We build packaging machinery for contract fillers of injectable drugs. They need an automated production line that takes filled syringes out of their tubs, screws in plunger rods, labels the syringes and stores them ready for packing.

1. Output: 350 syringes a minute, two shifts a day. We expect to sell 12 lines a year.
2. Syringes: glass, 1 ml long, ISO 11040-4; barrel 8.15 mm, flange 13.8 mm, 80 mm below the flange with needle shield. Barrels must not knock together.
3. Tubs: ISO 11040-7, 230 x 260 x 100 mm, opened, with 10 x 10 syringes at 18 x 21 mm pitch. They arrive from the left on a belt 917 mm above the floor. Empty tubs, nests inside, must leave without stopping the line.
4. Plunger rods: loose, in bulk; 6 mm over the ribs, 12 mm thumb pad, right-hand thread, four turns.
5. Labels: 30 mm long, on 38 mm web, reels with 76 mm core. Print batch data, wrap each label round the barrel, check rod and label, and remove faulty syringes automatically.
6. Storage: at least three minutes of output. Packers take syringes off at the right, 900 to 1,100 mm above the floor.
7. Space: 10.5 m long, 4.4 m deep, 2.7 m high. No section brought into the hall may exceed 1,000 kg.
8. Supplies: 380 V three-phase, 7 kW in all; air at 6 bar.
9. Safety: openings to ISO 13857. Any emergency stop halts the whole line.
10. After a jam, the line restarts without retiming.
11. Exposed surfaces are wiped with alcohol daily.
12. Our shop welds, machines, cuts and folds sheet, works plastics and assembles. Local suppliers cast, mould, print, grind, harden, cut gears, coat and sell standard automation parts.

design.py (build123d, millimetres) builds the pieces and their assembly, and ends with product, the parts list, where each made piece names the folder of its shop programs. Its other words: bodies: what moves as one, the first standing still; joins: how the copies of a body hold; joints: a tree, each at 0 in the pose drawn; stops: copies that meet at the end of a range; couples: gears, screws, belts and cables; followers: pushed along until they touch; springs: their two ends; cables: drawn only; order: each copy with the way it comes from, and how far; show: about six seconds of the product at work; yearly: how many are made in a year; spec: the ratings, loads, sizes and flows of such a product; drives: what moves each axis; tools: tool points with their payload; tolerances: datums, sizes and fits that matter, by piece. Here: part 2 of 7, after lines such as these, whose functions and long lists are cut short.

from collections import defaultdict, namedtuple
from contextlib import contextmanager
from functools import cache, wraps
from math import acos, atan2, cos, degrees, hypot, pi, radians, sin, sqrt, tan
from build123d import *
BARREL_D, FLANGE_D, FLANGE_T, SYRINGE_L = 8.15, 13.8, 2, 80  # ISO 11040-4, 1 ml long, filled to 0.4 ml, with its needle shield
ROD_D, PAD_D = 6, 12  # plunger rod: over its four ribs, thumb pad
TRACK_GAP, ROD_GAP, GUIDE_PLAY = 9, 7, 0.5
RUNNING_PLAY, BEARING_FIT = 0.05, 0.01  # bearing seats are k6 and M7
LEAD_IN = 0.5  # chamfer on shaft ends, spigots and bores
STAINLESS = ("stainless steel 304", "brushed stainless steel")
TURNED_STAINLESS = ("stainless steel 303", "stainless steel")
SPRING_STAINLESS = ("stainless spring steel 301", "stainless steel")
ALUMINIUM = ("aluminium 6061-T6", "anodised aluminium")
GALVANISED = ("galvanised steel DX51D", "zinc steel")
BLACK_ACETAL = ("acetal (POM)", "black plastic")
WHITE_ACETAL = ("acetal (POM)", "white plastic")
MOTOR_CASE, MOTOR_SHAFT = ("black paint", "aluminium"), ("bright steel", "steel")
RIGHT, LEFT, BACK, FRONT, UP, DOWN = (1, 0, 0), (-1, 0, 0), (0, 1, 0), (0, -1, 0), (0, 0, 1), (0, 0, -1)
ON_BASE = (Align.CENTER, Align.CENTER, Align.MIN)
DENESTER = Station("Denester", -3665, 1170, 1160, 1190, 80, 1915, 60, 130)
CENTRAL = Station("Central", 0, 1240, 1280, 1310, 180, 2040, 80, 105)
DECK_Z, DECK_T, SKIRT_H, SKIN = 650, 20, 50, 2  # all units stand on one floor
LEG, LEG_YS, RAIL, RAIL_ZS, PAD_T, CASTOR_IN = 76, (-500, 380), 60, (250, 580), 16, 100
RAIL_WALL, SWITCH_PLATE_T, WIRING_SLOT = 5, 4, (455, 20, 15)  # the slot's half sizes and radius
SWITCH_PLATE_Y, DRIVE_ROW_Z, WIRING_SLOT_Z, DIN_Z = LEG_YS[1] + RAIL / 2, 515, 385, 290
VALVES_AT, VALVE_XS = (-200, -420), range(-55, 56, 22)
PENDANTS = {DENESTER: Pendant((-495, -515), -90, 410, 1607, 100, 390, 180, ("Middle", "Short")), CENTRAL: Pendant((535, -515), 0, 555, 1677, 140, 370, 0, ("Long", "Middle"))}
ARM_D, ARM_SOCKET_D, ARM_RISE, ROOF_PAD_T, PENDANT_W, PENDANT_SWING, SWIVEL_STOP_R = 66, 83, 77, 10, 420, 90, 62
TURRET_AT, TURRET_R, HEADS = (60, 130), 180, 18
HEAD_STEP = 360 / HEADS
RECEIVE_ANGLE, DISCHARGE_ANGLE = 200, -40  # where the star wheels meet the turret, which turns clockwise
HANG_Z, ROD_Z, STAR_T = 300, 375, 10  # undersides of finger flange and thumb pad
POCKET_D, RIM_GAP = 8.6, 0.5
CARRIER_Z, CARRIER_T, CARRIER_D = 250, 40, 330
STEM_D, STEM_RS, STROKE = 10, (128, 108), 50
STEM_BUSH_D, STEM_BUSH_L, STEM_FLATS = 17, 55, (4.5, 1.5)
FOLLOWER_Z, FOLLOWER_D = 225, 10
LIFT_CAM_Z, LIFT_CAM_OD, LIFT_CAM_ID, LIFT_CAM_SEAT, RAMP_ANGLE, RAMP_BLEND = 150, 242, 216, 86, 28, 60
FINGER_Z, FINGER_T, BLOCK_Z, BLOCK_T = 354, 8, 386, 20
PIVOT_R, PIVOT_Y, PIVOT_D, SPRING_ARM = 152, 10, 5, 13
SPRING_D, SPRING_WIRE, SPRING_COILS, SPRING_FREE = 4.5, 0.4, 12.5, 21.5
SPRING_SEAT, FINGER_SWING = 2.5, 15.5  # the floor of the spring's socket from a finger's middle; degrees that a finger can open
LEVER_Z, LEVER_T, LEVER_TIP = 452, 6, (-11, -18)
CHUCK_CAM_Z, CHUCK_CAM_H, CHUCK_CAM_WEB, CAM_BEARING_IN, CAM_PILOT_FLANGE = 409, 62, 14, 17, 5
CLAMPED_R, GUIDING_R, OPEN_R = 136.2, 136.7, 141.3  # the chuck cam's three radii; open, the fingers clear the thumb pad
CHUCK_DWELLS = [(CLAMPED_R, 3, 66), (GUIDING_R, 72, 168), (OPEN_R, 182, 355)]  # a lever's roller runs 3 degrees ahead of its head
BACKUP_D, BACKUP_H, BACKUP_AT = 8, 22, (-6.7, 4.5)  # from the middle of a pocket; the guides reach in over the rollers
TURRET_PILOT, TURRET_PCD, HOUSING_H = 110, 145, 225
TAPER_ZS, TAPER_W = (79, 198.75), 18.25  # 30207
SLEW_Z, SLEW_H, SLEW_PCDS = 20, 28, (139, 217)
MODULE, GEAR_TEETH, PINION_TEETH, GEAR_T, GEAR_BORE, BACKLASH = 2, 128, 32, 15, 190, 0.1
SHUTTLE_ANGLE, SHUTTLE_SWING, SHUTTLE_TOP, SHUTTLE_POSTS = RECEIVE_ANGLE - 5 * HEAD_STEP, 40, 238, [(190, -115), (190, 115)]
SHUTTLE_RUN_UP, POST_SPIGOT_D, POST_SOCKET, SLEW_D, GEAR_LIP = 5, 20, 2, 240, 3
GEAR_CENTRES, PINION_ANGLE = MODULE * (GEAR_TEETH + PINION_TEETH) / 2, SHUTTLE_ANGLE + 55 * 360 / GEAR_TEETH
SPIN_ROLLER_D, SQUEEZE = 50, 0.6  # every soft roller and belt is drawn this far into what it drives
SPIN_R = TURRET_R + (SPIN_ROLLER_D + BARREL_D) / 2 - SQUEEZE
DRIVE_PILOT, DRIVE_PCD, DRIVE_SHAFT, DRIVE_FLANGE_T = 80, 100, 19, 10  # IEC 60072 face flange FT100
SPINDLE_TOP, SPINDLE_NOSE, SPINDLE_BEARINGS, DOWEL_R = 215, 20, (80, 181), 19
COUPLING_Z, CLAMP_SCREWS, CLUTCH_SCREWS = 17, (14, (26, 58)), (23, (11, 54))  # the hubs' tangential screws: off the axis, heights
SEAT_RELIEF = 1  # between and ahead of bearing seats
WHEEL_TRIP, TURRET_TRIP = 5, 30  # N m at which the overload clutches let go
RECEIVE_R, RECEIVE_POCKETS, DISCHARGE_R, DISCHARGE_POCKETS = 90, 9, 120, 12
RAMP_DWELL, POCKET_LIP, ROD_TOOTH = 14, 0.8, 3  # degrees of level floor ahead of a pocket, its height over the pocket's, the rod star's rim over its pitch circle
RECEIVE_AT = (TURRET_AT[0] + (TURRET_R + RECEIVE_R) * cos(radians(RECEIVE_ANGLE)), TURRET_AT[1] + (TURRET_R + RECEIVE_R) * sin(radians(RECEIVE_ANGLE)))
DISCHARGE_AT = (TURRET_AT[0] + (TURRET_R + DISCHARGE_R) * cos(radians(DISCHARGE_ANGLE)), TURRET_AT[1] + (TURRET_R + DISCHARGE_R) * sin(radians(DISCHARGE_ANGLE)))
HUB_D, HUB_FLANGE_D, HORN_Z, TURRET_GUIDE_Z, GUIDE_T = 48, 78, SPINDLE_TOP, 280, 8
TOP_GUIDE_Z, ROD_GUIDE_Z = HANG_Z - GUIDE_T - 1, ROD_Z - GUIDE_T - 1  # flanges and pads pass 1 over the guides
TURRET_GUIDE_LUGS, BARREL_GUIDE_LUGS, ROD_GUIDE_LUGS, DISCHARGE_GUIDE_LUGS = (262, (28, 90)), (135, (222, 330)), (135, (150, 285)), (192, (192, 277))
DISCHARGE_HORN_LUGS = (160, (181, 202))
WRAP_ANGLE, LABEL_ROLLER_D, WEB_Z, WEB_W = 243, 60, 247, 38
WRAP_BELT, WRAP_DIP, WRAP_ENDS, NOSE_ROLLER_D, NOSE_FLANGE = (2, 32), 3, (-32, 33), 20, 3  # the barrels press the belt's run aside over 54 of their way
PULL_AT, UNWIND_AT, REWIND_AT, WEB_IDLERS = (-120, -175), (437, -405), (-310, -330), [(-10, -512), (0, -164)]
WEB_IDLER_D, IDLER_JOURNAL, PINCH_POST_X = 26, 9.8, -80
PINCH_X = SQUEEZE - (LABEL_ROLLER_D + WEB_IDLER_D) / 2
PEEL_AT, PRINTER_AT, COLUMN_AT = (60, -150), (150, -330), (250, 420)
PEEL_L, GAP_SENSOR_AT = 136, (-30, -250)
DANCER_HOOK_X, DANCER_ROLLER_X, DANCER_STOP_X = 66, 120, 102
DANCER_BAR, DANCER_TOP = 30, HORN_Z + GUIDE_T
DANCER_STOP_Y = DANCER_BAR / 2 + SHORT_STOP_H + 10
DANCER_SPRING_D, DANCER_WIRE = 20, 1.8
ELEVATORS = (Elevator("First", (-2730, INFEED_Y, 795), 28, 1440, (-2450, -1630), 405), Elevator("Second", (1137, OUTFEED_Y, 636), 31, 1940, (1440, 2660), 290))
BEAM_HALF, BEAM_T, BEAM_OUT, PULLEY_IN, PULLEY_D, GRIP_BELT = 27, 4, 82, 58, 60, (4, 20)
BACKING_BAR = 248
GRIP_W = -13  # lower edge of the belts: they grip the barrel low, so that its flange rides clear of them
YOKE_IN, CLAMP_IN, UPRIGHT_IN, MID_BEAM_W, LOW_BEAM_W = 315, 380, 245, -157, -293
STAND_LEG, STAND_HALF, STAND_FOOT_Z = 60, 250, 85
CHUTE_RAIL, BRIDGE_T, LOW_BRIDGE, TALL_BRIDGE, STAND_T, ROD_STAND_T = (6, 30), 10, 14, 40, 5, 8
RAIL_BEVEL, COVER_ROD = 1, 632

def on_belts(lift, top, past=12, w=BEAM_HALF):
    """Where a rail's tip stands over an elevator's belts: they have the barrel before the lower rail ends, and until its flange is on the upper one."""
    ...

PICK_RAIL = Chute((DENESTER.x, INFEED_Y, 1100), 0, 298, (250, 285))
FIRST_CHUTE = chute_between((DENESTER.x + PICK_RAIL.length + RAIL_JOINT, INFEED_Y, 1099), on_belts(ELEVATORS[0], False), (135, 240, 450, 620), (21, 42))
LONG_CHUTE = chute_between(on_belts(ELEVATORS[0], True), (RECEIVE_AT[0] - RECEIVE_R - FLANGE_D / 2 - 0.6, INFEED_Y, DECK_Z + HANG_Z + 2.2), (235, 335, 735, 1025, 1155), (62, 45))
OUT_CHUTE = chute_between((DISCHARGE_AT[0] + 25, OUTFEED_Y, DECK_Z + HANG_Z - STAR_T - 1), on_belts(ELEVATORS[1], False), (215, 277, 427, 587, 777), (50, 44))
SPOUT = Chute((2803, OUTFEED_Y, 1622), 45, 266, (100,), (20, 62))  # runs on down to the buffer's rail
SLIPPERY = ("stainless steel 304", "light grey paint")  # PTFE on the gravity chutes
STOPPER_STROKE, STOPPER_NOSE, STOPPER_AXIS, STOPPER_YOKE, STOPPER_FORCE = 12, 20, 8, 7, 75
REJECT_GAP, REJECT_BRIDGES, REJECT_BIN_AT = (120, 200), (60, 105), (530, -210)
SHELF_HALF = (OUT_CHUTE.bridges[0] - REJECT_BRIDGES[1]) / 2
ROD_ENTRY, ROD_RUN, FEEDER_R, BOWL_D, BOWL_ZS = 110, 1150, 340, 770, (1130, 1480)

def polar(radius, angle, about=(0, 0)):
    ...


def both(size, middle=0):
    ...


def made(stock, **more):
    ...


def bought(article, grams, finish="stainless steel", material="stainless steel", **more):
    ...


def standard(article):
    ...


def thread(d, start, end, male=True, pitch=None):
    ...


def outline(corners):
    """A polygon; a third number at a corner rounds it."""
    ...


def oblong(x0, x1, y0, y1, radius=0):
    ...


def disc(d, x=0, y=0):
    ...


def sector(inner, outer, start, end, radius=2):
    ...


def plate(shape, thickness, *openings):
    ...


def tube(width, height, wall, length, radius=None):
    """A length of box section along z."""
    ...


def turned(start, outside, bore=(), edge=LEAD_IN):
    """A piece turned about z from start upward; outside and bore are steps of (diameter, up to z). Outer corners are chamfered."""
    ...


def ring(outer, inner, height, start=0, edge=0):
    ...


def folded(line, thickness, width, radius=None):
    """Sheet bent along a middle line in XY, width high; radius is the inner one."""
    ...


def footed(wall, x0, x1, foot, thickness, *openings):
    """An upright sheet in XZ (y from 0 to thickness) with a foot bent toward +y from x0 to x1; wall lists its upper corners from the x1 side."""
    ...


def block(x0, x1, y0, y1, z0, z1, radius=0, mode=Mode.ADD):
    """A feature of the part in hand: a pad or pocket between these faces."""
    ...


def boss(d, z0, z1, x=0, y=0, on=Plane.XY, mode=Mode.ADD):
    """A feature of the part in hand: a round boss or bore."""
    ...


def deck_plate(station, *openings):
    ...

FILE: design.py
def drop_length(station):
    return station.top + ROOF_PAD_T + ARM_RISE - PENDANTS[station].top - 140


@made(STAINLESS)
def make_long_arm_tube():
    return ring(ARM_D, ARM_D - 6, PENDANTS[CENTRAL].reach - 100)


@made(STAINLESS)
def make_short_arm_tube():
    return ring(ARM_D, ARM_D - 6, drop_length(DENESTER))


@made(STAINLESS)
def make_middle_arm_tube():
    return ring(ARM_D, ARM_D - 6, drop_length(CENTRAL))


def pendant_face(size):
    """Top, screen side and bottom of a case; y runs up from its top."""
    x = size.deep / 2
    with BuildPart() as face:
        with Locations((0, 0, SKIN - PENDANT_W / 2)):
            add(folded([(5 - x, -1), (x - 1, -1), (x - 1, 1 - size.high), (5 - x, 1 - size.high)], SKIN, PENDANT_W - 2 * SKIN))
        extrude(Plane.YZ * oblong(-270, -40, *both(160), 4), amount=x, mode=Mode.SUBTRACT)
    return face.part


def pendant_case(size):
    """Back and both ends of a case; z runs up from its bottom."""
    x, y = size.deep / 2, (PENDANT_W - SKIN) / 2
    with BuildPart() as case:
        add(folded([(x, -y), (2 - x, -y), (2 - x, y), (x, y)], SKIN, size.high))
        extrude(Plane.YZ * oblong(*both(140), *both(115, size.high / 2), 4), amount=-x, mode=Mode.SUBTRACT)
    return case.part


@made(STAINLESS)
def make_denester_pendant_face():
    return pendant_face(PENDANTS[DENESTER])


@made(STAINLESS)
def make_central_pendant_face():
    return pendant_face(PENDANTS[CENTRAL])


@made(STAINLESS)
def make_denester_pendant_case():
    return pendant_case(PENDANTS[DENESTER])


@made(STAINLESS)
def make_central_pendant_case():
    return pendant_case(PENDANTS[CENTRAL])


@made(("aluminium 5052-H32", "black anodised aluminium"))
def make_pendant_lid():
    return plate(oblong(*both(165), *both(135), 10), 6)


@made(STAINLESS)
def make_keyboard_tray():
    return folded([(-85, -1.5), (70, -1.5), (165, -24)], 3, PENDANT_W - 40)


@bought("touch panel 15 inch, 24 V 25 W", 3200, "black plastic", "ABS")
def make_touch_panel():
    with BuildPart() as screen:
        block(*both(185), *both(138), 0, 12, 8)
        block(*both(158), *both(113), -45, 0, 4)
        block(*both(152), *both(114), 11, 12, mode=Mode.SUBTRACT)
    return screen.part


# ======== Switchgear and air
def wiring_slot(inset=0):
    long, high, radius = (size - inset for size in WIRING_SLOT)
    return oblong(*both(long), *both(high, WIRING_SLOT_Z), radius)


@made(GALVANISED)
def make_mounting_plate():
    return plate(oblong(*both(490), RAIL_ZS[0] - 20, RAIL_ZS[1] + 30, 5), SWITCH_PLATE_T, wiring_slot())


@bought("edge trim for 4 mm sheet, 1880 long", 40, "black rubber", "rubber EPDM")
def make_edge_trim():
    return plate(wiring_slot(), SWITCH_PLATE_T, wiring_slot(2))  # without its lips


@bought("top-hat rail EN 60715, 35 x 7.5, 880 long", 300, "zinc steel", "steel")
def make_din_rail():
    half = [(13.5, 0), (13.5, 6.5), (17.5, 6.5), (17.5, 7.5), (12.5, 7.5), (12.5, 1)]
    with BuildPart() as rail:
        extrude(Plane.YZ * outline(half + [(-y, z) for y, z in half[::-1]]), amount=440, both=True)
    return rail.part


def din_device(width, depth):
    """A device whose clip grips both lips of the rail."""
    with BuildPart() as device:
        block(*both(width / 2), *both(45), 3, 0.7 * depth)
        block(*both(width / 2), *both(24), 0.7 * depth, depth)
        block(*both(width), *both(17.5), 0, 7.5, mode=Mode.SUBTRACT)
    return device.part


@bought("terminal row with earth, 6 mm2 41 A, rail clip", 220, "grey plastic", "PA6")
def make_terminal_row():
    return din_device(80, 50)


@bought("circuit breaker, three poles, 400 V 16 A, rail clip", 360, "white plastic", "PA6")
def make_circuit_breaker():
    return din_device(54, 75)


@bought("safety contactor 400 V 25 A, coil 24 V, rail clip", 480, "dark grey plastic", "PA6")
def make_contactor():
    return din_device(45, 100)


@bought("power supply 230 V to 24 V 20 A with four fused outputs, rail clip", 1200, "aluminium", "aluminium")
def make_control_supply():
    return din_device(65, 125)


@bought("configurable two-channel safety relay 24 V with muting, reset and delayed outputs, rail clip", 280, "yellow plastic", "PA6")
def make_safety_relay():
    return din_device(45, 115)


@bought("fieldbus coupler with 32 inputs and 32 outputs, 24 V, rail clip", 450, "light grey plastic", "PA6")
def make_fieldbus_terminals():
    return din_device(140, 75)


@bought("fanless industrial computer, 24 V 40 W, rail clip", 1600, "black paint", "aluminium")
def make_control_computer():
    """One is the motion controller, one reads the cameras."""
    return din_device(110, 150)


def book_drive(width, depth):
    with BuildPart() as case:
        block(*both(width / 2), *both(88), 0, 5)
        block(*both(width / 2), *both(70), 5, depth, 2)
        with Locations((0, 70, depth / 2)), GridLocations(8, 1, 5, 1):
            Box(3, 6, depth - 40, mode=Mode.SUBTRACT)
    return case.part


@bought("servo drive 230 V, 6 A, 18 A peak, safe torque off, brake output", 1100, "dark grey plastic", "ABS")
def make_servo_drive():
    return book_drive(50, 160)


@bought("frequency inverter 230 V 400 W 2.5 A, safe torque off", 850, "light grey plastic", "ABS")
def make_inverter():
    return book_drive(58, 130)


@bought("air filter-regulator G1/4 with gauge and 24 V dump valve", 600, "light grey paint", "aluminium")
def make_air_regulator():
    with BuildPart() as regulator:
        block(*both(45), *both(20), 0, 4, 3)
        add(turned(4, [(38, 80), (50, 125), (34, 165)], edge=2))
        boss(40, 15, 38, 0, 102, Plane.XZ)
    return regulator.part


@bought("valve terminal, six 5/2 valves, 24 V", 950, "light grey paint", "aluminium")
def make_valve_terminal():
    with BuildPart() as terminal:
        block(*both(87), *both(40), 0, 24, 3)
        for x in VALVE_XS:
            block(*both(9, x), *both(38), 24, 60, 2)
    return terminal.part


@bought("photocell 24 V on a mounting foot", 45, "black plastic", "ABS")
def make_photocell():
    with BuildPart() as cell:
        block(*both(5), *both(20), 0, 4, 2)
        block(*both(4), *both(4), 4, 30)
        block(*both(16), *both(7), 30, 56, 3)
    return cell.part


STOPPER = "twin-rod air cylinder 10 x 12 with yoke, 75 N at 5 bar"


@bought(STOPPER, 70, "black anodised aluminium", "aluminium")
def make_stopper_cylinder():
    with BuildPart() as barrel:
        block(*both(17), 0, 40, 0, 2 * STOPPER_AXIS, 1)
        for x in both(9):
            boss(10.1, -14 - STOPPER_STROKE, -8, x, STOPPER_AXIS, Plane.XZ, Mode.SUBTRACT)
            boss(6.1, -8, 0, x, STOPPER_AXIS, Plane.XZ, Mode.SUBTRACT)
    return barrel.part


@bought(STOPPER, 35, "chrome", "steel")
def make_stopper_rod():
    with BuildPart() as rod:
        block(*both(27), -STOPPER_NOSE, STOPPER_YOKE - STOPPER_NOSE, *both(7.5, STOPPER_AXIS))
        for x in both(9):
            boss(6, -8, STOPPER_NOSE - STOPPER_YOKE, x, STOPPER_AXIS, Plane.XZ)
            boss(10, -14, -8, x, STOPPER_AXIS, Plane.XZ)
    return rod.part


# ======== Motors, bearings and couplings
def servo_body(size, top, length):
    """A feature: a servo motor hanging below top, with its corners relieved, its encoder cap and its two sockets."""
    half, cut = size / 2, 0.33 * size
    corners = [(half, half - cut), (half - cut, half), (cut - half, half), (-half, half - cut)]
    extrude(Plane.XY.offset(top) * outline(corners + [(-x, -y) for x, y in corners]), amount=25 - length)
    boss(0.8 * size, top - length, top - length + 25)
    for x in both(0.2 * size):
        boss(0.25 * size, top - length - 12, top - length, x)


def flanged_drive(gear_d, gear_l, size, length, pilot=DRIVE_PILOT, pcd=DRIVE_PCD, shaft=DRIVE_SHAFT):
    """The case of a drive that hangs under z = 0 by a round flange."""
    with BuildPart() as case:
        add(turned(-gear_l, [(gear_d, -DRIVE_FLANGE_T), (pcd + 14, 0), (pilot - 0.04, 3)]))
        if size:
            block(*both(size / 2), *both(size / 2), -gear_l - 10, -gear_l, 5)
            servo_body(size, -gear_l - 10, length)
        boss(shaft + 0.06, -20, 3, mode=Mode.SUBTRACT)
    return case.part


def bare_servo(size, length, pilot, shaft):
    with BuildPart() as case:
        block(*both(size / 2), *both(size / 2), -6, 0, 2)
        boss(pilot - 0.04, 0, 2.5)
        servo_body(size, -6, length - 6)
        boss(shaft + 0.06, -20, 3, mode=Mode.SUBTRACT)
    return case.part


def output_shaft(d, length):
    """A motor's shaft, with a flat 1 deep toward +x."""
    with BuildPart() as shaft:
        add(turned(-20, [(d, length)]))
        block(d / 2 - 1, d, *both(d), 6, length, mode=Mode.SUBTRACT)
    return shaft.part


TURRET_SERVO = "AC servo motor 1 kW 3.2 N m with absolute encoder and 50:1 planetary gearbox"
AXIS_SERVO = "AC servo motor 750 W 2.4 N m with absolute encoder and 5:1 planetary gearbox"
SPIN_SERVO = "AC servo motor 100 W 0.32 N m with absolute encoder, 40 flange"
TAPER_BEARING = "single-row tapered roller bearing ISO 355 3DB, bore 35, outside 72"
SLEWING_RING = "crossed roller slewing ring RU178, bore 115, outside 240"


@bought(TURRET_SERVO, 11500, *MOTOR_CASE)
def make_turret_servo():
    return flanged_drive(115, 135, 100, 150, TURRET_PILOT, TURRET_PCD, 25)


@bought(TURRET_SERVO, 270, *MOTOR_SHAFT)
def make_turret_servo_shaft():
    return output_shaft(25, 50)


@bought(AXIS_SERVO, 4600, *MOTOR_CASE)
def make_axis_servo():
    return flanged_drive(80, 85, 80, 130)


@bought(AXIS_SERVO, 165, *MOTOR_SHAFT)
def make_axis_servo_shaft():
    return output_shaft(DRIVE_SHAFT, 55)


@bought(SPIN_SERVO, 450, *MOTOR_CASE)
def make_spin_servo():
    return bare_servo(40, 90, 30, 8)


@bought(SPIN_SERVO, 20, *MOTOR_SHAFT)
def make_spin_servo_shaft():
    return output_shaft(8, 30)


@standard("BEARING 6005")
def make_spindle_bearing_outer():
    return ring(47, 32.1, 12)


@standard("BEARING 6005")
def make_spindle_bearing_inner():
    return ring(32, 25, 12)


@bought(TAPER_BEARING, 120, "ground steel", "bearing steel")
def make_taper_bearing_cup():
    return ring(72, 58.1, TAPER_W)


@bought(TAPER_BEARING, 210, "ground steel", "bearing steel")
def make_taper_bearing_cone():
    return ring(58, 35, TAPER_W)


@bought(SLEWING_RING, 2900, "ground steel", "bearing steel")
def make_slewing_ring_inner():
    return ring(177.9, 115, SLEW_H, edge=1)


@bought(SLEWING_RING, 3900, "ground steel", "bearing steel")
def make_slewing_ring_outer():
    return ring(SLEW_D, 178, SLEW_H, edge=1)


@bought("shaft seal 30 x 47 x 7, FKM", 12, "black rubber", "rubber FKM")
def make_spindle_seal():
    return turned(0, [(47, 7)], [(41, 5), (30, 7)], 0)


@bought("shaft seal 45 x 72 x 8, FKM", 30, "black rubber", "rubber FKM")
def make_turret_seal():
    return turned(0, [(72, 8)], [(64, 6), (45, 8)], 0)


@bought("external circlip DIN 471 25 x 1.2", 2, "blackened steel", "spring steel", flexible=True)
def make_spindle_circlip():
    return plate(sector(11.95, 15, 15, 345, 0), 1.2)


@bought("self-locking shaft nut KMK7 M35 x 1.5", 70, "bright steel", "steel", threads=[thread(35, (0, 0, 0), (0, 0, 8), False, 1.5)])
def make_turret_lock_nut():
    with BuildPart() as nut:
        add(ring(52, 35, 8, edge=LEAD_IN))
        with PolarLocations(26, 4):
            Box(4, 5, 8, align=ON_BASE, mode=Mode.SUBTRACT)
    return nut.part


def coupling(d, length, lower, upper):
    return turned(0, [(d, 0.35 * length), (0.85 * d, 0.65 * length), (d, length)], [(lower, 0.45 * length), (0.7 * d, 0.55 * length), (upper, length)])


@bought("bellows coupling with clamp hubs 19 / 19, 45 N m", 160, "aluminium", "aluminium")
def make_spindle_coupling():
    return coupling(40, 50, DRIVE_SHAFT, DRIVE_SHAFT)


@bought(f"single-position overload clutch coupling with clamp hubs 19 / 19, set to {WHEEL_TRIP} N m", 260, "blackened steel", "steel")
def make_wheel_clutch():
    return coupling(42, 50, DRIVE_SHAFT, DRIVE_SHAFT)


@bought(f"single-position overload clutch coupling with clamp hubs 25 / 30, set to {TURRET_TRIP} N m", 950, "blackened steel", "steel")
def make_overload_clutch():
    return coupling(68, 64, 25, 30)


@standard("ISO2338 6x16")
def make_dowel():
    return turned(0, [(6, 16)])


def star_knob(d, stud, length):
    with BuildPart() as knob:
        add(turned(-length, [(stud, 0), (0.5 * d, 0.25 * d), (d, 0.5 * d)], edge=1))
        with Locations((0, 0, 0.25 * d)), PolarLocations(0.58 * d, 7):
            Cylinder(0.15 * d, 0.25 * d, align=ON_BASE, mode=Mode.SUBTRACT)
    return knob.part


@bought("star knob 63, M8 x 35", 75, "black plastic", "PA6", threads=[thread(8, (0, 0, 0), (0, 0, -35))])
def make_hand_knob():
    return star_knob(63, 8, 35)


# ======== Spindle
@made(ALUMINIUM)
def make_spindle_housing():
    low, high = SPINDLE_BEARINGS
    return turned(-6, [(DRIVE_PILOT - 0.05, 0), (114, 110), (70, high + 19)], [(47 + SEAT_RELIEF, low - 1), (47 - BEARING_FIT, low + 12), (41, high), (47 - BEARING_FIT, high + 19)])


@made(TURNED_STAINLESS)
def make_spindle():
    low, high = SPINDLE_BEARINGS
    return turned(COUPLING_Z + 23, [(DRIVE_SHAFT, low - 8), (25 - RUNNING_PLAY, low - 1.3), (23.9, low), (25 + BEARING_FIT, low + 13), (25 - SEAT_RELIEF, high - 1), (25 + BEARING_FIT, high + 12),
                       (30, high + 22), (48, SPINDLE_TOP), (SPINDLE_NOSE - 0.04, SPINDLE_TOP + 4)])


# ======== Turret
@made(ALUMINIUM)
def make_turret_housing():
    low, high = TAPER_ZS
    return turned(-6, [(TURRET_PILOT - 0.05, 0), (168, SLEW_Z), (114.95, SLEW_Z + SLEW_H), (114, LIFT_CAM_Z - 12), (85.95, HOUSING_H)],
                  [(72 + SEAT_RELIEF, low - 1), (72 - BEARING_FIT, low + TAPER_W), (64, high), (72 - BEARING_FIT, HOUSING_H)])


@made(TURNED_STAINLESS, threads=[thread(35, (0, 0, 67), (0, 0, 80), pitch=1.5)])
def make_turret_spindle():
    low, high = TAPER_ZS
    return turned(34, [(30, 67), (35, 80), (32.6, 84), (35 + BEARING_FIT, low + 19), (35 - SEAT_RELIEF, high - 1), (35 + BEARING_FIT, high + TAPER_W),
                       (45, CARRIER_Z - 18), (78, CARRIER_Z), (39.96, CARRIER_Z + 10)])


@made(ALUMINIUM)
def make_turret_carrier():
    return plate(disc(CARRIER_D), CARRIER_T, disc(40))


@made(ALUMINIUM)
def make_cam_pilot():
    """Stands in the carrier's bore, and keeps the chuck cam on the turret's axis."""
    seat = CHUCK_CAM_Z + CHUCK_CAM_H - CAM_BEARING_IN - CARRIER_Z - CARRIER_T
    return turned(-25, [(39.97, 0), (78, CAM_PILOT_FLANGE), (36, seat - 3), (16, seat), (12 + BEARING_FIT, seat + 16)])


def pocket_ramp(pitch_r, pocket_d, hand):
    """What is cut away ahead of a pocket: the rim falls to a level floor, so that the work is in before the tooth meets it."""
    floor, dwell = pitch_r - pocket_d / 2 + POCKET_LIP, hand * RAMP_DWELL
    heel = polar(pocket_d / 2, -102 * hand, (pitch_r, 0))
    with BuildSketch() as ramp:
        with BuildLine():
            level = CenterArc((0, 0), floor, 0, dwell)
            Polyline(level @ 1, polar(36, dwell + 90 * hand, polar(floor, dwell)), polar(pitch_r + 12, dwell), polar(8, -12 * hand, heel), heel, level @ 0)
        make_face()
    return ramp.sketch


def star(pitch_r, pockets, pocket_d, bore, ramp=0, rim=-RIM_GAP):
    """ramp: 1 or -1, the side of each pocket on which work from a chute slides in."""
    with BuildPart() as wheel:
        with BuildSketch():
            Circle(pitch_r + rim)
            with PolarLocations(pitch_r, pockets):
                Circle(pocket_d / 2, mode=Mode.SUBTRACT)
            if ramp:
                with PolarLocations(0, pockets):
                    add(pocket_ramp(pitch_r, pocket_d, ramp), mode=Mode.SUBTRACT)
            Circle(bore / 2, mode=Mode.SUBTRACT)
        extrude(amount=STAR_T)
    return wheel.part


@made(BLACK_ACETAL)
def make_pocket_ring():
    """Two of these, with the rollers between them, are the 18 barrel holders of one format."""
    return star(TURRET_R, HEADS, POCKET_D, 284)


@bought("stainless guide roller 8 x 22 on two miniature ball bearings, with a knurled stud 4", 7, "stainless steel", "stainless steel")
def make_backup_roller():
    return turned(-STAR_T, [(4.04, 0), (BACKUP_D, BACKUP_H)], edge=0.3)  # shell and stud as one


def cam_cup(top, seat=LIFT_CAM_SEAT):
    return turned(-12, [(LIFT_CAM_OD, top)], [(seat, 0), (LIFT_CAM_ID, top)], 0)


def ramp_section():
    """The lifting cam seen from the side: low dwell, ramp, high dwell."""
    high, run, far = FOLLOWER_Z - FOLLOWER_D / 2 - LIFT_CAM_Z, STROKE / 2 / tan(radians(RAMP_ANGLE)), LIFT_CAM_OD / 2 + 10
    return outline([(-far, -STROKE), (far, -STROKE), (far, high), (run, high, RAMP_BLEND), (-run, high - STROKE, RAMP_BLEND), (-far, high - STROKE)])


def ramp_drop(x):
    """How far the cam's track lies under its high dwell."""
    slope = radians(RAMP_ANGLE)
    end = STROKE / 2 / tan(slope) + RAMP_BLEND * tan(slope / 2)
    if x < 0:
        return STROKE - ramp_drop(-x)
    if x > end - RAMP_BLEND * sin(slope):
        return RAMP_BLEND - sqrt(RAMP_BLEND ** 2 - max(end - x, 0) ** 2)
    return STROKE / 2 - x * tan(slope)


@made(("case-hardening steel 16MnCr5", "blackened steel"))
def make_lifting_cam():
    with BuildPart() as cam:
        extrude(Plane.XZ * ramp_section(), amount=LIFT_CAM_OD, both=True)
        add(cam_cup(2 * STROKE), mode=Mode.INTERSECT)
    return cam.part


@made(("aluminium 7075-T6", "dark grey anodised aluminium"))
def make_chuck_cam():
    """Angles run clockwise from the hand-over: clamped on the way down, guiding while the rod is screwed, open from there on."""
    with BuildPart() as cam:
        with BuildSketch():
            with BuildLine():
                arcs = [CenterArc((0, 0), r, -end, end - start) for r, start, end in CHUCK_DWELLS]
                for before, after in zip(arcs, arcs[1:] + arcs[:1]):
                    RadiusArc(before @ 0, after @ 1, OPEN_R)
            make_face()
        extrude(amount=CHUCK_CAM_H)
        boss(244, 0, CHUCK_CAM_H - CHUCK_CAM_WEB, mode=Mode.SUBTRACT)
    return cam.part


def outer_stem_blank():
    return turned(-10, [(STEM_D, BLOCK_Z + 8 - FOLLOWER_Z)])


@made(("hardened shaft steel", "chrome"))
def make_outer_stem():
    with BuildPart() as stem:
        add(outer_stem_blank())
        for x0, x1 in ((-STEM_D, -STEM_FLATS[0]), (STEM_FLATS[1], STEM_D)):
            block(x0, x1, *both(STEM_D), -10, 9, mode=Mode.SUBTRACT)  # seats of the follower and its nut
    return stem.part


@made(("hardened shaft steel", "chrome"))
def make_inner_stem():
    return turned(20, [(STEM_D, BLOCK_Z + 8 - FOLLOWER_Z)])


@bought("sealed stainless linear ball bush, compact and long, 10 x 17 x 55", 45)
def make_stem_bush():
    return ring(STEM_BUSH_D + 0.02, STEM_D + 0.04, STEM_BUSH_L)


@bought("sealed crowned needle cam follower CF3, 10 x 7", 5, threads=[thread(3, (0, 0, -4), (0, 0, -9))])
def make_cam_follower():
    return turned(-9, [(3, 0), (7, 1), (FOLLOWER_D, 8)], edge=0.3)  # ring and stud as one


@made(("aluminium 6061-T6", "black anodised aluminium"))
def make_chuck_block():
    half = [(STEM_RS[1] - 9, 11, 3), (PIVOT_R - 8, 17, 10), (PIVOT_R + 8, 17, 5), (TURRET_R + 8, 7, 4)]
    with BuildPart() as chuck:
        extrude(outline(half + [(x, -y, r) for x, y, r in half[::-1]]), amount=BLOCK_T)
        block(*both(6, PIVOT_R), *both(15.5), FINGER_Z + FINGER_T + 0.2 - BLOCK_Z, 0, 3)  # lug for the pivots
    return chuck.part


def finger(heel):
    """A chuck finger about its pivot, on the +y side of the rod: notched tip, a tooth or gap in mesh with its twin, slit tail."""
    rod = TURRET_R - PIVOT_R
    # The V is as wide as the rod, centres it and takes one rib: eased, the rod slides but can't turn, until at about 5 N mm it forces the spring
    tip = [(14, -5, 1.5), (rod - 5, -9.7), (rod - ROD_D / 2, -9.7), (rod, -6.7, 1.3), (rod + ROD_D / 2, -9.7), (rod + 5, -9), (rod + 5, -5, 1), (14, 5, 5)]
    return plate(outline([(-17, 5, 1), (-17, -5, 1), *heel, *tip]), FINGER_T, oblong(-18, 0, -1.25, 1.25), disc(PIVOT_D - RUNNING_PLAY))


@made(ALUMINIUM)
def make_leading_finger():
    return finger([(-1, -5, 1.3), (-1, -8, 2), (-1.6, -10, 1.5), (-1, -11.5, 0.6), (1, -11.5, 0.6), (1.6, -10, 1.5), (1, -8, 2), (1, -5, 1.3)])


@made(ALUMINIUM)
def make_trailing_finger():
    return finger([(-4, -5, 1.3), (-4, -12, 0.5), (-2.4, -12, 0.5), (-1.6, -10.4, 3), (-1.6, -7, 1.3), (1.6, -7, 1.3), (1.6, -10.4, 3), (2.4, -12, 0.5), (4, -12, 0.5), (4, -5, 1.3)])


@made(TURNED_STAINLESS)
def make_long_pivot():
    return turned(0, [(PIVOT_D - RUNNING_PLAY, BLOCK_Z + BLOCK_T - FINGER_Z), (8, LEVER_Z - FINGER_Z), (PIVOT_D - 0.02, LEVER_Z + LEVER_T - FINGER_Z)], edge=0.3)


@made(TURNED_STAINLESS)
def make_short_pivot():
    return turned(0, [(PIVOT_D - RUNNING_PLAY, BLOCK_Z + BLOCK_T - FINGER_Z), (8, BLOCK_Z + BLOCK_T + 2.5 - FINGER_Z)], edge=0.3)


@made(ALUMINIUM)
def make_chuck_lever():
    reach = hypot(*LEVER_TIP)
    return plate(outline([(-7, -6, 3), (4, -6, 10), (reach + 4, -3.5, 3), (reach + 4, 3.5, 3), (4, 6, 10), (-7, 6, 3)]), LEVER_T)


def finger_angle(cam_r):
    """How far this radius of the chuck cam opens the fingers."""
    arm, base = hypot(*LEVER_TIP), hypot(PIVOT_R, PIVOT_Y)
    inside = degrees(acos((base ** 2 + arm ** 2 - (cam_r + FOLLOWER_D / 2) ** 2) / (2 * base * arm)))
    return max(0, degrees(atan2(PIVOT_Y, PIVOT_R)) + inside - degrees(atan2(-LEVER_TIP[1], -LEVER_TIP[0])))


def spring_length(cam_r):
    """The one spring between the fingers' tails has a fitted length for each state of the chuck."""
    opened = radians(finger_angle(cam_r))
    return round(2 * (PIVOT_Y - SPRING_SEAT * cos(opened) - (SPRING_ARM + SPRING_D / 2) * sin(opened)), 2)


@made(SPRING_STAINLESS)
def make_clamping_spring():
    return ring(SPRING_D, SPRING_D - 2 * SPRING_WIRE, spring_length(CLAMPED_R))


@made(SPRING_STAINLESS)
def make_eased_spring():
    return ring(SPRING_D, SPRING_D - 2 * SPRING_WIRE, spring_length(GUIDING_R))


@made(SPRING_STAINLESS)
def make_opened_spring():
    return ring(SPRING_D, SPRING_D - 2 * SPRING_WIRE, spring_length(OPEN_R))


@made(TURNED_STAINLESS)
def make_pressure_pin():
    return turned(0, [(PAD_D, 3), (6 - RUNNING_PLAY, BLOCK_Z + BLOCK_T - ROD_Z - 3), (4.97, 40)], edge=0.3)


@made(TURNED_STAINLESS)
def make_pressure_weight():
    """Loads the rod with 1 N."""
    return ring(28, 5, 20, edge=LEAD_IN)


# ======== Roller shuttle
def involute_wheel(teeth):
    pitch_r, pressure = MODULE * teeth / 2, radians(20)
    base, root, tip = pitch_r * cos(pressure), pitch_r - 1.25 * MODULE, pitch_r + MODULE

    def half_tooth(r):
        roll = acos(base / max(r, base))
        return degrees((pi * MODULE / 2 - BACKLASH) / (2 * pitch_r) + tan(pressure) - pressure - tan(roll) + roll)

    rising, falling = ([polar(r, side * half_tooth(r)) for r in (root, pitch_r, tip)] for side in (-1, 1))
    with BuildLine() as tooth:
        ThreePointArc(*rising)
        ThreePointArc(rising[2], (tip, 0), falling[2])
        ThreePointArc(*falling)
        Line(falling[0], polar(root, 360 / teeth - half_tooth(root)))
    return Face(Wire([edge.rotate(Axis.Z, 360 * k / teeth) for k in range(teeth) for edge in tooth.edges()]))


def gear_blank(over=0):
    """Its lip goes over the slewing ring."""
    return turned(-GEAR_LIP, [(MODULE * (GEAR_TEETH + 2) + over, GEAR_T)], [(SLEW_D + 0.04, 0), (GEAR_BORE, GEAR_T)], 0)


@made(("steel C45", "blackened steel"))
def make_shuttle_gear():
    with BuildPart() as gear:
        add(gear_blank(MODULE))
        extrude(involute_wheel(GEAR_TEETH), amount=2 * GEAR_T, both=True, mode=Mode.INTERSECT)
    return gear.part


def pinion_blank(over=0):
    return turned(2 - SLEW_Z - SLEW_H, [(44, 0), (MODULE * (PINION_TEETH + 2) + over, GEAR_T - 1)], [(DRIVE_SHAFT, GEAR_T - 1)], 0)


@made(("alloy steel 42CrMo4", "blackened steel"))
def make_shuttle_pinion():
    with BuildPart() as pinion:
        add(pinion_blank(MODULE))
        extrude(involute_wheel(PINION_TEETH), amount=SLEW_Z + SLEW_H, both=True, mode=Mode.INTERSECT)
    return pinion.part


@made(ALUMINIUM)
def make_shuttle_arm():
    with BuildPart() as arm:
        with BuildSketch() as plan:
            Circle(120)
            add(sector(100, 240, -36, 36, 8))
            fillet([v for v in plan.vertices() if abs(hypot(v.X, v.Y) - 120) < 0.01 and abs(v.Y) > 1], 10)
            Circle(GEAR_BORE / 2, mode=Mode.SUBTRACT)
        extrude(amount=10)
    return arm.part


@made(ALUMINIUM)
def make_shuttle_plate():
    return plate(sector(TURRET_R + 7, 240, -36, 36, 6), 8, *(disc(30, *polar(SPIN_R, k * HEAD_STEP)) for k in (-1, 0, 1)))


@made(TURNED_STAINLESS)
def make_shuttle_post():
    high, spigot = SHUTTLE_TOP - SLEW_Z - SLEW_H - GEAR_T - 10, POST_SOCKET - 0.2
    return turned(-spigot, [(POST_SPIGOT_D - 0.04, 0), (25, high), (POST_SPIGOT_D - 0.04, high + spigot)], edge=0.3)


@bought("soft polyurethane drive roller 50 x 14, 35 Shore A, on a hub, bore 8", 55, "#c8641e rubber", "aluminium")
def make_spin_roller():
    return turned(0, [(22, 12), (SPIN_ROLLER_D, 26)], [(8, 26)])


# ======== Central station: deck, star wheels, guides
def wrap_at(d=LABEL_ROLLER_D, along=WRAP_ENDS[1]):
    """The axis of a roller of the wrap belt."""
    return polar(along, WRAP_ANGLE + 90, polar(DISCHARGE_R + BARREL_D / 2 - WRAP_DIP + WRAP_BELT[0] + d / 2, WRAP_ANGLE, DISCHARGE_AT))


@made(STAINLESS)
def make_central_deck():
    drives = [RECEIVE_AT, DISCHARGE_AT, wrap_at(), PULL_AT, UNWIND_AT, REWIND_AT, polar(GEAR_CENTRES, PINION_ANGLE, TURRET_AT)]
    return deck_plate(CENTRAL, disc(TURRET_PILOT, *TURRET_AT), *(disc(DRIVE_PILOT, *at) for at in drives))


@made(BLACK_ACETAL)
def make_barrel_star():
    return star(RECEIVE_R, RECEIVE_POCKETS, POCKET_D, HUB_D + 0.1, -1)


@made(BLACK_ACETAL)
def make_rod_star():
    return star(RECEIVE_R, RECEIVE_POCKETS, ROD_GAP, HUB_D + 0.1, 1, ROD_TOOTH)


@made(BLACK_ACETAL)
def make_discharge_star():
    return star(DISCHARGE_R, DISCHARGE_POCKETS, POCKET_D, HUB_D + 0.1)


@made(ALUMINIUM)
def make_receiving_hub():
    """Stands on the barrel stars' hub, and carries the rod star."""
    top = ROD_Z - 1 - HANG_Z
    return turned(-9, [(15.96, 0), (HUB_FLANGE_D, ROD_Z - STAR_T - HANG_Z), (HUB_D, top)], [(9, top)])


@made(ALUMINIUM)
def make_discharge_hub():
    """Between the two barrel stars of either wheel."""
    top = HANG_Z - 1 - SPINDLE_TOP
    return turned(0, [(HUB_D, CARRIER_Z - SPINDLE_TOP), (HUB_FLANGE_D, HANG_Z - STAR_T - SPINDLE_TOP), (HUB_D, top)], [(SPINDLE_NOSE, 8), (16, top)])


@bought("star knob 63, M8 x 170", 125, "black plastic", "PA6", threads=[thread(8, (0, 0, -140), (0, 0, -170))])
def make_long_hub_knob():
    return star_knob(63, 8, 170)


@bought("star knob 63, M8 x 95", 95, "black plastic", "PA6", threads=[thread(8, (0, 0, -65), (0, 0, -95))])
def make_hub_knob():
    return star_knob(63, 8, 95)


def arc_guide(pitch_r, work_d, width, start, end, lugs, flare, tail=0, turret=None):
    """A fixed guide round a wheel, with a lug for each post. Its mouth at start is flared; tail runs straight on; turret is the way to the carrier that its horn clears."""
    inner, hand = pitch_r + work_d / 2 + GUIDE_PLAY, 1 if end > start else -1
    outer, throat = inner + width, start + hand * degrees(acos(inner / (inner + flare)))
    corners = [polar(inner + flare, start), polar(outer, start), *(polar(tail, end + 90 * hand, polar(r, end)) for r in (inner, outer))]
    with BuildPart() as guide:
        with BuildSketch() as plan:
            with BuildLine():
                near, far = CenterArc((0, 0), inner, throat, end - throat), CenterArc((0, 0), outer, start, end - start)
                Polyline(near @ 0, corners[0], far @ 0)
                Polyline(near @ 1, *corners[2:] * bool(tail), far @ 1)
            make_face()
            fillet([plan.vertices().sort_by_distance((*corner, 0))[0] for corner in corners], 2)
            for angle in lugs[1]:
                add(outline([(outer - 6, -10), (lugs[0] + 11, -10, 9), (lugs[0] + 11, 10, 9), (outer - 6, 10)]).rotate(Axis.Z, angle))
                fillet([plan.vertices().sort_by_distance((*polar(side, angle + 90, polar(outer, angle)), 0))[0] for side in both(10)], 5)
            if turret is not None:
                add(disc(CARRIER_D + 3, *polar(TURRET_R + pitch_r, turret)), mode=Mode.SUBTRACT)
        extrude(amount=GUIDE_T, dir=UP)
    return guide.part


@made(BLACK_ACETAL)
def make_turret_guide():
    return arc_guide(TURRET_R, BARREL_D, 28, 118, 0, TURRET_GUIDE_LUGS, 0.5)


@made(BLACK_ACETAL)
def make_barrel_guide():
    """Leads the barrel just under its flange, from the chute into the turret."""
    return arc_guide(RECEIVE_R, BARREL_D, 22, 187, RECEIVE_ANGLE + 182, BARREL_GUIDE_LUGS, 6, turret=RECEIVE_ANGLE + 180)


@made(BLACK_ACETAL)
def make_rod_guide():
    return arc_guide(RECEIVE_R, ROD_D, 13, ROD_ENTRY + 7, RECEIVE_ANGLE + 179, ROD_GUIDE_LUGS, 4)


@made(BLACK_ACETAL)
def make_discharge_guide():
    return arc_guide(DISCHARGE_R, BARREL_D, 21, 168, 270, DISCHARGE_GUIDE_LUGS, 2, tail=38)


@made(BLACK_ACETAL)
def make_discharge_horn():
    """Reaches in under the turret's upper ring, and strips the barrel out of it just under the flange."""
    return arc_guide(DISCHARGE_R, BARREL_D, 18, DISCHARGE_ANGLE + 172, 212, DISCHARGE_HORN_LUGS, 3.5, turret=DISCHARGE_ANGLE + 180)


@made(TURNED_STAINLESS)
def make_horn_post():
    return turned(0, [(20, HORN_Z)])


@made(TURNED_STAINLESS)
def make_turret_guide_post():
    return turned(0, [(20, TURRET_GUIDE_Z)])


@made(TURNED_STAINLESS)
def make_guide_post():
    return turned(0, [(20, TOP_GUIDE_Z)])


@made(TURNED_STAINLESS)
def make_rod_guide_post():
    return turned(0, [(20, ROD_GUIDE_Z)])


@made(ALUMINIUM)
def make_cam_column():
    return turned(0, [(60, CHUCK_CAM_Z + CHUCK_CAM_H)])


def bridge_reach():
    return hypot(COLUMN_AT[0] - TURRET_AT[0], COLUMN_AT[1] - TURRET_AT[1])


@made(ALUMINIUM)
def make_cam_bridge():
    return plate(outline([(-50, -50, 15), (50, -50, 30), (bridge_reach() + 32, -32, 15), (bridge_reach() + 32, 32, 15), (50, 50, 30), (-50, 50, 15)]), 15)


# ======== Labeller
UNWIND_BRAKE = "permanent-magnet hysteresis brake 0.5 N m"


@bought(UNWIND_BRAKE, 1100, *MOTOR_CASE)
def make_unwind_brake():
    return flanged_drive(72, 55, 0, 0)


@bought(UNWIND_BRAKE, 120, *MOTOR_SHAFT)
def make_unwind_brake_shaft():
    return output_shaft(DRIVE_SHAFT, 55)

@bought("slip clutch coupling with clamp hubs 19 / 19, set to 1 N m", 250, "blackened steel", "steel")
def make_slip_clutch():
    return coupling(42, 50, DRIVE_SHAFT, DRIVE_SHAFT)


@made(ALUMINIUM)
def make_roller_core():
    return turned(0, [(54, WEB_Z - SPINDLE_TOP), (HUB_D, WEB_Z + WEB_W - SPINDLE_TOP)], [(SPINDLE_NOSE, 8), (9, 45), (16, WEB_Z + WEB_W - SPINDLE_TOP)])


@bought("silicone roller sleeve 60 x 38, bore 45 stretched onto 48", 45, "dark grey rubber", "silicone")
def make_roller_sleeve():
    return ring(LABEL_ROLLER_D, HUB_D, WEB_W)


@bought("endless elastic silicone-faced wrap belt 32 x 2, 260 long, stretched 3%", 20, "white rubber", "silicone", flexible=True)
def make_wrap_belt():
    """Runs at 1.8 times the barrels' speed, and so rolls each 1.7 turns on its backup rollers."""
    centres = hypot(WRAP_ENDS[1] - WRAP_ENDS[0], (LABEL_ROLLER_D - NOSE_ROLLER_D) / 2)
    leave = degrees(acos((LABEL_ROLLER_D - NOSE_ROLLER_D) / 2 / centres))

    def hull(over):
        with BuildSketch() as plan:
            with BuildLine():
                large = CenterArc((0, 0), LABEL_ROLLER_D / 2 + over, leave, 360 - 2 * leave)
                small = CenterArc((centres, 0), NOSE_ROLLER_D / 2 + over, -leave, 2 * leave)
                Line(large @ 1, small @ 0)
                Line(small @ 1, large @ 0)
            make_face()
        return plan.sketch

    return plate(hull(WRAP_BELT[0]), WRAP_BELT[1], hull(0))


@made(WHITE_ACETAL)
def make_nose_roller():
    return turned(0, [(NOSE_ROLLER_D + 3, NOSE_FLANGE - 0.3), (NOSE_ROLLER_D, WEB_W - NOSE_FLANGE + 0.3), (NOSE_ROLLER_D + 2, WEB_W)], [(10, WEB_W)], 0)


@bought("fork sensor for the gaps between labels, slot 4, 24 V", 60, "red plastic", "ABS")
def make_gap_sensor():
    with BuildPart() as fork:
        block(-9, 30, *both(9), 0, 6, 2)
        block(10, 30, *both(9), 6, 74, 2)
        block(18, 22, *both(10), 29, 74, mode=Mode.SUBTRACT)
    return fork.part


@made(ALUMINIUM)
def make_reel_hub():
    top = HANG_Z - 7 - SPINDLE_TOP  # short of the core, so that the cap squeezes it
    return turned(0, [(HUB_D, 20), (108, WEB_Z - 4 - SPINDLE_TOP), (75.8, top)], [(SPINDLE_NOSE, 8), (16, top)])  # for a 76 mm label core


@made(("aluminium 5052-H32", "black anodised aluminium"))
def make_reel_disc():
    return plate(disc(270), 4, disc(76.2))


@made(("aluminium 5052-H32", "black anodised aluminium"))
def make_reel_cap():
    return plate(disc(140), 4, disc(9))


@bought("roll of label web, 76 core, 38 wide", 1500, "white paper", "card", prop=True)
def make_label_roll():
    return turned(0, [(240, WEB_W), (84, HANG_Z - 5 - WEB_Z)], [(76, HANG_Z - 5 - WEB_Z)], 0)


@made(TURNED_STAINLESS)
def make_web_idler_post():
    return turned(0, [(20, WEB_Z), (IDLER_JOURNAL, WEB_Z + WEB_W + 0.5)])


@made(TURNED_STAINLESS)
def make_pinch_pin():
    return turned(HORN_Z + GUIDE_T, [(20, WEB_Z), (IDLER_JOURNAL, WEB_Z + WEB_W + 0.5)])


@made(ALUMINIUM)
def make_pinch_arm():
    return plate(oblong(PINCH_POST_X - 12, PINCH_X + 10, *both(11), 8), GUIDE_T)


@made(WHITE_ACETAL)
def make_web_idler():
    return ring(WEB_IDLER_D, 10, WEB_W, edge=LEAD_IN)


@made(WHITE_ACETAL)
def make_dancer_arm():
    """A fork: its upper eye turns on the journal of an idler post, its lower on the shank."""
    low, top, tail, tip = DANCER_TOP - DANCER_BAR, WEB_Z + WEB_W, -DANCER_BAR / 2, DANCER_ROLLER_X + 12
    return plate(outline([(tail, low, 2), (tip, low, 2), (tip, DANCER_TOP, 2), (37, DANCER_TOP, 10), (37, top, 10), (tail, top, 2), (tail, WEB_Z, 2),
                          (17, WEB_Z, 6.5), (17, DANCER_TOP, 6.5), (tail, DANCER_TOP, 2)]), DANCER_BAR)


def dancer_spring_length():
    """Inside its loops, which lie round the journals of a pin and a post."""
    return hypot(DANCER_STOP_X - DANCER_HOOK_X, DANCER_STOP_Y) + IDLER_JOURNAL


@bought("stainless extension spring 1.8 x 20 x 60 with two loops, 14 coils, 1.1 N/mm", 18)
def make_dancer_spring():
    length, eye = dancer_spring_length(), DANCER_SPRING_D - 2 * DANCER_WIRE
    with BuildPart() as spring:
        with BuildSketch(Plane.XZ), Locations((0, length / 2)):
            SlotOverall(length + 2 * DANCER_WIRE, DANCER_SPRING_D - 1, rotation=90)
            SlotOverall(length, eye - 1, rotation=90, mode=Mode.SUBTRACT)
        extrude(amount=DANCER_WIRE / 2, both=True)
        add(ring(DANCER_SPRING_D, eye, length - 2 * eye, eye))
    return spring.part


@made(STAINLESS)
def make_peel_plate():
    """The label leaves its backing at the nose."""
    return footed([(70, WEB_Z, 10), (PEEL_L, WEB_Z), (PEEL_L, WEB_Z + WEB_W), (0, WEB_Z + WEB_W, 5)], 0, 70, 35, 3)


@made(ALUMINIUM)
def make_printer_post():
    return turned(0, [(70, 175), (100, 185)])


@bought("thermal transfer coder, 32 mm head, 24 V 100 W", 4200, "#d3d5f5 paint", "aluminium")
def make_printer():
    with BuildPart() as coder:
        block(*both(60), *both(68), 0, 210, 8)
        block(-55, -10, 60, PEEL_AT[1] - PRINTER_AT[1] - 3, WEB_Z - 185, WEB_Z + WEB_W - 185, 3)
    return coder.part


@bought("inspection camera with lens and ring light, 24 V 8 W", 330, "black paint", "aluminium")
def make_camera():
    with BuildPart() as camera:
        block(-45, 20, *both(22), 0, 6, 3)
        block(*both(20, 32), *both(22), 0, 46, 3)
        boss(30, 52, 70, 0, 26, Plane.YZ)
        boss(50, 70, 80, 0, 26, Plane.YZ)
        boss(24, 74, 80, 0, 26, Plane.YZ, Mode.SUBTRACT)
    return camera.part


# ======== Chutes
def chute_rail(chute, *nose, start=0):
    """nose: further corners of its upper end, as places in the line."""
    thick, high = CHUTE_RAIL
    head, tail = (round(high * tan(radians(angle))) for angle in chute.undercuts)
    corners = [[round(v, 1) for v in point(chute_frame(chute).inverse(), *spot)[::2]] for spot in nose]
    return plate(outline([(start, 0), (chute.length, 0), (chute.length - tail, -high), (start + head, -high), *map(tuple, corners)]), thick)


def bevelled(rail):
    """A rail that takes barrels from above."""
    with BuildPart() as part:
        add(rail)
        chamfer(part.edges().filter_by(Axis.X).group_by(Axis.Y)[-1], RAIL_BEVEL)
    return part.part


def over_belts(lift):
    """The corner under a rail's nose that clears an elevator's belts."""
    return on_belts(lift, True, 22, GRIP_W + GRIP_BELT[1] + 1)


def stripper_nose():
    """The out chute's nose lies between the discharge wheel's upper star and its backup rollers."""
    return [point(Pos(*OUT_CHUTE.start), x, 0, z) for x, z in ((27, -15), (-22, -15), (-22, 0))]


@made(STAINLESS)
def make_pick_rail():
    return bevelled(chute_rail(PICK_RAIL))


@made(SLIPPERY)
def make_first_chute_rail():
    return chute_rail(FIRST_CHUTE)


@made(SLIPPERY)
def make_long_chute_rail():
    return chute_rail(LONG_CHUTE, over_belts(ELEVATORS[0]))


@made(SLIPPERY)
def make_out_chute_rail():
    return chute_rail(OUT_CHUTE, *stripper_nose())


@made(SLIPPERY)
def make_out_chute_head():
    return chute_rail(OUT_CHUTE._replace(length=REJECT_GAP[0] - 1, undercuts=(OUT_CHUTE.undercuts[0], 0)), *stripper_nose())


@made(SLIPPERY)
def make_out_chute_tail():
    return chute_rail(OUT_CHUTE._replace(undercuts=(20, OUT_CHUTE.undercuts[1])), start=REJECT_GAP[1] + 1)


@made(SLIPPERY)
def make_reject_gate():
    """A length of the front rail that draws back, and lets a faulty syringe fall."""
    return plate(oblong(*REJECT_GAP, -24, 0), CHUTE_RAIL[0])


@made(STAINLESS)
def make_gate_shelf():
    """Carries the cylinder of the reject gate, and that of the tub fork."""
    return plate(oblong(*both(SHELF_HALF + 8), -72, 5, 3), STAND_T, oblong(*both(SHELF_HALF - 8), -14, 16, 4))


@bought("open polypropylene bin 175 x 90 x 75", 110, "red plastic", "PP")
def make_reject_bin():
    with BuildPart() as tray:
        block(*both(87.5), *both(45), 0, 75, 8)
        block(*both(85.5), *both(43), 2, 75, 6, Mode.SUBTRACT)
    return tray.part


@made(SLIPPERY)
def make_spout_rail():
    return chute_rail(SPOUT, over_belts(ELEVATORS[1]), on_belts(ELEVATORS[1], True))


@made(STAINLESS)
def make_cover_rod():
    return plate(disc(8), COVER_ROD)


def bridge(gap, clear, *ear):
    """Holds both rails from above, so that the work hangs free."""
    inner, outer = gap / 2 + CHUTE_RAIL[0], bridge_half()
    return plate(outline([*(ear or [(-outer, -25)]), (-inner, -25), (-inner, clear, 2), (inner, clear, 2), (inner, -25), (outer, -25), (outer, clear + 12, 3), (-outer, clear + 12, 3)]), BRIDGE_T)


def bridge_half():
    return TRACK_GAP / 2 + CHUTE_RAIL[0] + 11


@made(STAINLESS)
def make_low_bridge():
    return bridge(TRACK_GAP, LOW_BRIDGE)


@made(SLIPPERY)
def make_tall_bridge():
    return bridge(TRACK_GAP, TALL_BRIDGE)


@made(STAINLESS)
def make_pick_rail_stand():
    return footed([(64, 72, 4), (0, 72, 4)], 0, 64, 50, STAND_T)


@made(STAINLESS)
def make_first_chute_stand():
    return footed([(90, 372, 5), (-30, 416, 5), (-30, 370, 5), (0, 320, 20)], 0, 90, 50, STAND_T)


@made(STAINLESS)
def make_out_chute_stand():
    return footed([(195, 208, 5), (0, 262, 5)], 0, 195, 50, STAND_T)


@made(STAINLESS)
def make_long_chute_stand():
    return footed([(130, 322, 5), (0, 376, 5)], 0, 130, 60, 6)


@made(STAINLESS)
def make_long_chute_beam():
    """Carries the long chute out over the gap; tabs rise to all its bridges but the second."""
    first, _, middle, *last = LONG_CHUTE.bridges
    return plate(outline([(first - 30, -5, 4), (first + 10, -125, 8), (last[1] + 50, -125, 8), (last[1] + 50, -5, 4), (last[0] - 20, -5, 4), (last[0] - 20, -62, 8), (middle + 20, -62, 8), (middle + 20, -5, 4),
                          (middle - 20, -5, 4), (middle - 20, -62, 8), (first + 55, -62, 8), (first + 55, -5, 4)]), 8)


@made(SLIPPERY)
def make_spout_spacer():
    return turned(0, [(12, BEAM_OUT - BEAM_T - TRACK_GAP / 2 - CHUTE_RAIL[0])])


# ======== Elevators
ELEVATOR_MOTOR = "three-phase gear motor 230 V 60 W with thermal protector, 15:1, flange 60"
IDLER_BEARING = "double-row ball bearing 3201-2RS, 12 x 32 x 16"


def beam_level(lift, x):
    """Height of the lower beam's middle over a leg."""
    return round(lift.start[2] + (x - lift.start[0]) * tan(radians(lift.climb)) + LOW_BEAM_W / cos(radians(lift.climb)))


def stand_leg(lift, which):
    return tube(STAND_LEG, STAND_LEG, 3, beam_level(lift, lift.legs[which]) + 32 - STAND_FOOT_Z - 8)


@made(STAINLESS)
def make_first_short_leg():
    return stand_leg(ELEVATORS[0], 0)


@made(STAINLESS)
def make_first_long_leg():
    return stand_leg(ELEVATORS[0], 1)


@made(STAINLESS)
def make_second_short_leg():
    return stand_leg(ELEVATORS[1], 0)


@made(STAINLESS)
def make_second_long_leg():
    return stand_leg(ELEVATORS[1], 1)


def brace(lift):
    return tube(40, 50, 2, lift.legs[1] - lift.legs[0] - STAND_LEG)


@made(STAINLESS)
def make_first_brace():
    return brace(ELEVATORS[0])


@made(STAINLESS)
def make_second_brace():
    return brace(ELEVATORS[1])


@made(STAINLESS)
def make_cross_brace():
    return tube(40, 50, 2, 2 * STAND_HALF - STAND_LEG)


@made(STAINLESS)
def make_trunnion():
    return ring(40, 34, STAND_HALF - STAND_LEG / 2 - 25)


@made(STAINLESS)
def make_stand_foot_plate():
    return plate(oblong(*both(STAND_LEG / 2), *both(STAND_LEG / 2), 6), 8)


@made(STAINLESS)
def make_stand_leg_cap():
    return plate(oblong(*both(STAND_LEG / 2), *both(STAND_LEG / 2), 6), 3)


@made(STAINLESS)
def make_first_low_beam():
    return tube(50, 70, 3, ELEVATORS[0].length - 250)


@made(STAINLESS)
def make_second_low_beam():
    return tube(50, 70, 3, ELEVATORS[1].length - 250)


@made(STAINLESS)
def make_elevator_upright():
    return plate(oblong(*both(20), *both(20)), 160)


def mid_beam(lift):
    return plate(oblong(*both(25), *both(35)), lift.length - 2 * UPRIGHT_IN - 40)


@made(ALUMINIUM)
def make_first_mid_beam():
    return mid_beam(ELEVATORS[0])


@made(ALUMINIUM)
def make_second_mid_beam():
    return mid_beam(ELEVATORS[1])


@bought("adjustable clamping lever, long handle, M8 x 55", 260, "black paint", "zinc", threads=[thread(8, (0, 0, -30), (0, 0, -55))])
def make_height_lever():
    with BuildPart() as lever:
        add(turned(-55, [(8, 0), (26, 45)], edge=1))
        extrude(Plane.XZ * outline([(0, 28), (45, 70, 10), (95, 140, 4), (83, 146, 4), (35, 78, 10), (0, 44)]), amount=7, both=True)
    return lever.part


@made(ALUMINIUM)
def make_belt_yoke():
    """A post under the belt beam, with the square plate that clamps it to the middle beam."""
    far = CLAMP_IN - YOKE_IN + 52
    return plate(outline([(-22, -BEAM_HALF), (-22, MID_BEAM_W - 52, 5), (far, MID_BEAM_W - 52, 5), (far, MID_BEAM_W + 52, 5), (22, MID_BEAM_W + 52, 8), (22, -BEAM_HALF)]), 20)


def belt_beam(lift):
    return folded([(11.5, BEAM_T / 2 - BEAM_HALF), (BEAM_OUT - BEAM_T / 2, BEAM_T / 2 - BEAM_HALF), (BEAM_OUT - BEAM_T / 2, BEAM_HALF)], BEAM_T, lift.length, 1.5 * BEAM_T)


@made(STAINLESS)
def make_first_belt_beam():
    return belt_beam(ELEVATORS[0])


@made(STAINLESS)
def make_second_belt_beam():
    return belt_beam(ELEVATORS[1])


@made(("HDPE", "white plastic"))
def make_backing_bar():
    """A row of these, with room to swell between them, backs each belt."""
    return plate(oblong(*both(BACKING_BAR / 2 - 0.5), *both(10)), 48)


def belt_loop(centres, pulley_d, thickness, width):
    with BuildPart() as belt:
        with BuildSketch(), Locations((centres / 2, 0)):
            SlotCenterToCenter(centres, pulley_d + 2 * thickness)
            SlotCenterToCenter(centres, pulley_d, mode=Mode.SUBTRACT)
        extrude(amount=width)
    return belt.part


@bought("endless elastic soft-faced polyurethane belt 20 x 4, 2780 long, stretched 2%", 270, "white rubber", "TPU", flexible=True)
def make_first_grip_belt():
    return belt_loop(ELEVATORS[0].length - 2 * PULLEY_IN, PULLEY_D, *GRIP_BELT)


@bought("endless elastic soft-faced polyurethane belt 20 x 4, 3760 long, stretched 2%", 360, "white rubber", "TPU", flexible=True)
def make_second_grip_belt():
    return belt_loop(ELEVATORS[1].length - 2 * PULLEY_IN, PULLEY_D, *GRIP_BELT)


@bought(ELEVATOR_MOTOR, 1700, *MOTOR_CASE)
def make_elevator_motor():
    with BuildPart() as motor:
        add(turned(-170, [(62, -48), (40, -10), (58, 0), (21.8, 3)], edge=1))
        boss(10.06, -20, 3, mode=Mode.SUBTRACT)
    return motor.part


@bought(ELEVATOR_MOTOR, 35, *MOTOR_SHAFT)
def make_elevator_motor_shaft():
    return output_shaft(10, 45)


@made(ALUMINIUM)
def make_elevator_drive_pulley():
    return turned(GRIP_W - 3, [(PULLEY_D + 6, GRIP_W), (PULLEY_D, GRIP_W + GRIP_BELT[1]), (30, 21)], [(10, 21)])


@made(ALUMINIUM)
def make_elevator_idler_pulley():
    top = GRIP_W + GRIP_BELT[1]
    return turned(GRIP_W - 3, [(PULLEY_D + 6, GRIP_W), (PULLEY_D, top)], [(32 - BEARING_FIT, GRIP_W + 14), (27, top)])


@made(TURNED_STAINLESS)
def make_elevator_idler_stud():
    return turned(-BEAM_HALF - 8, [(58, -BEAM_HALF), (16, GRIP_W - 2), (12 + BEARING_FIT, GRIP_W + 13.8)])
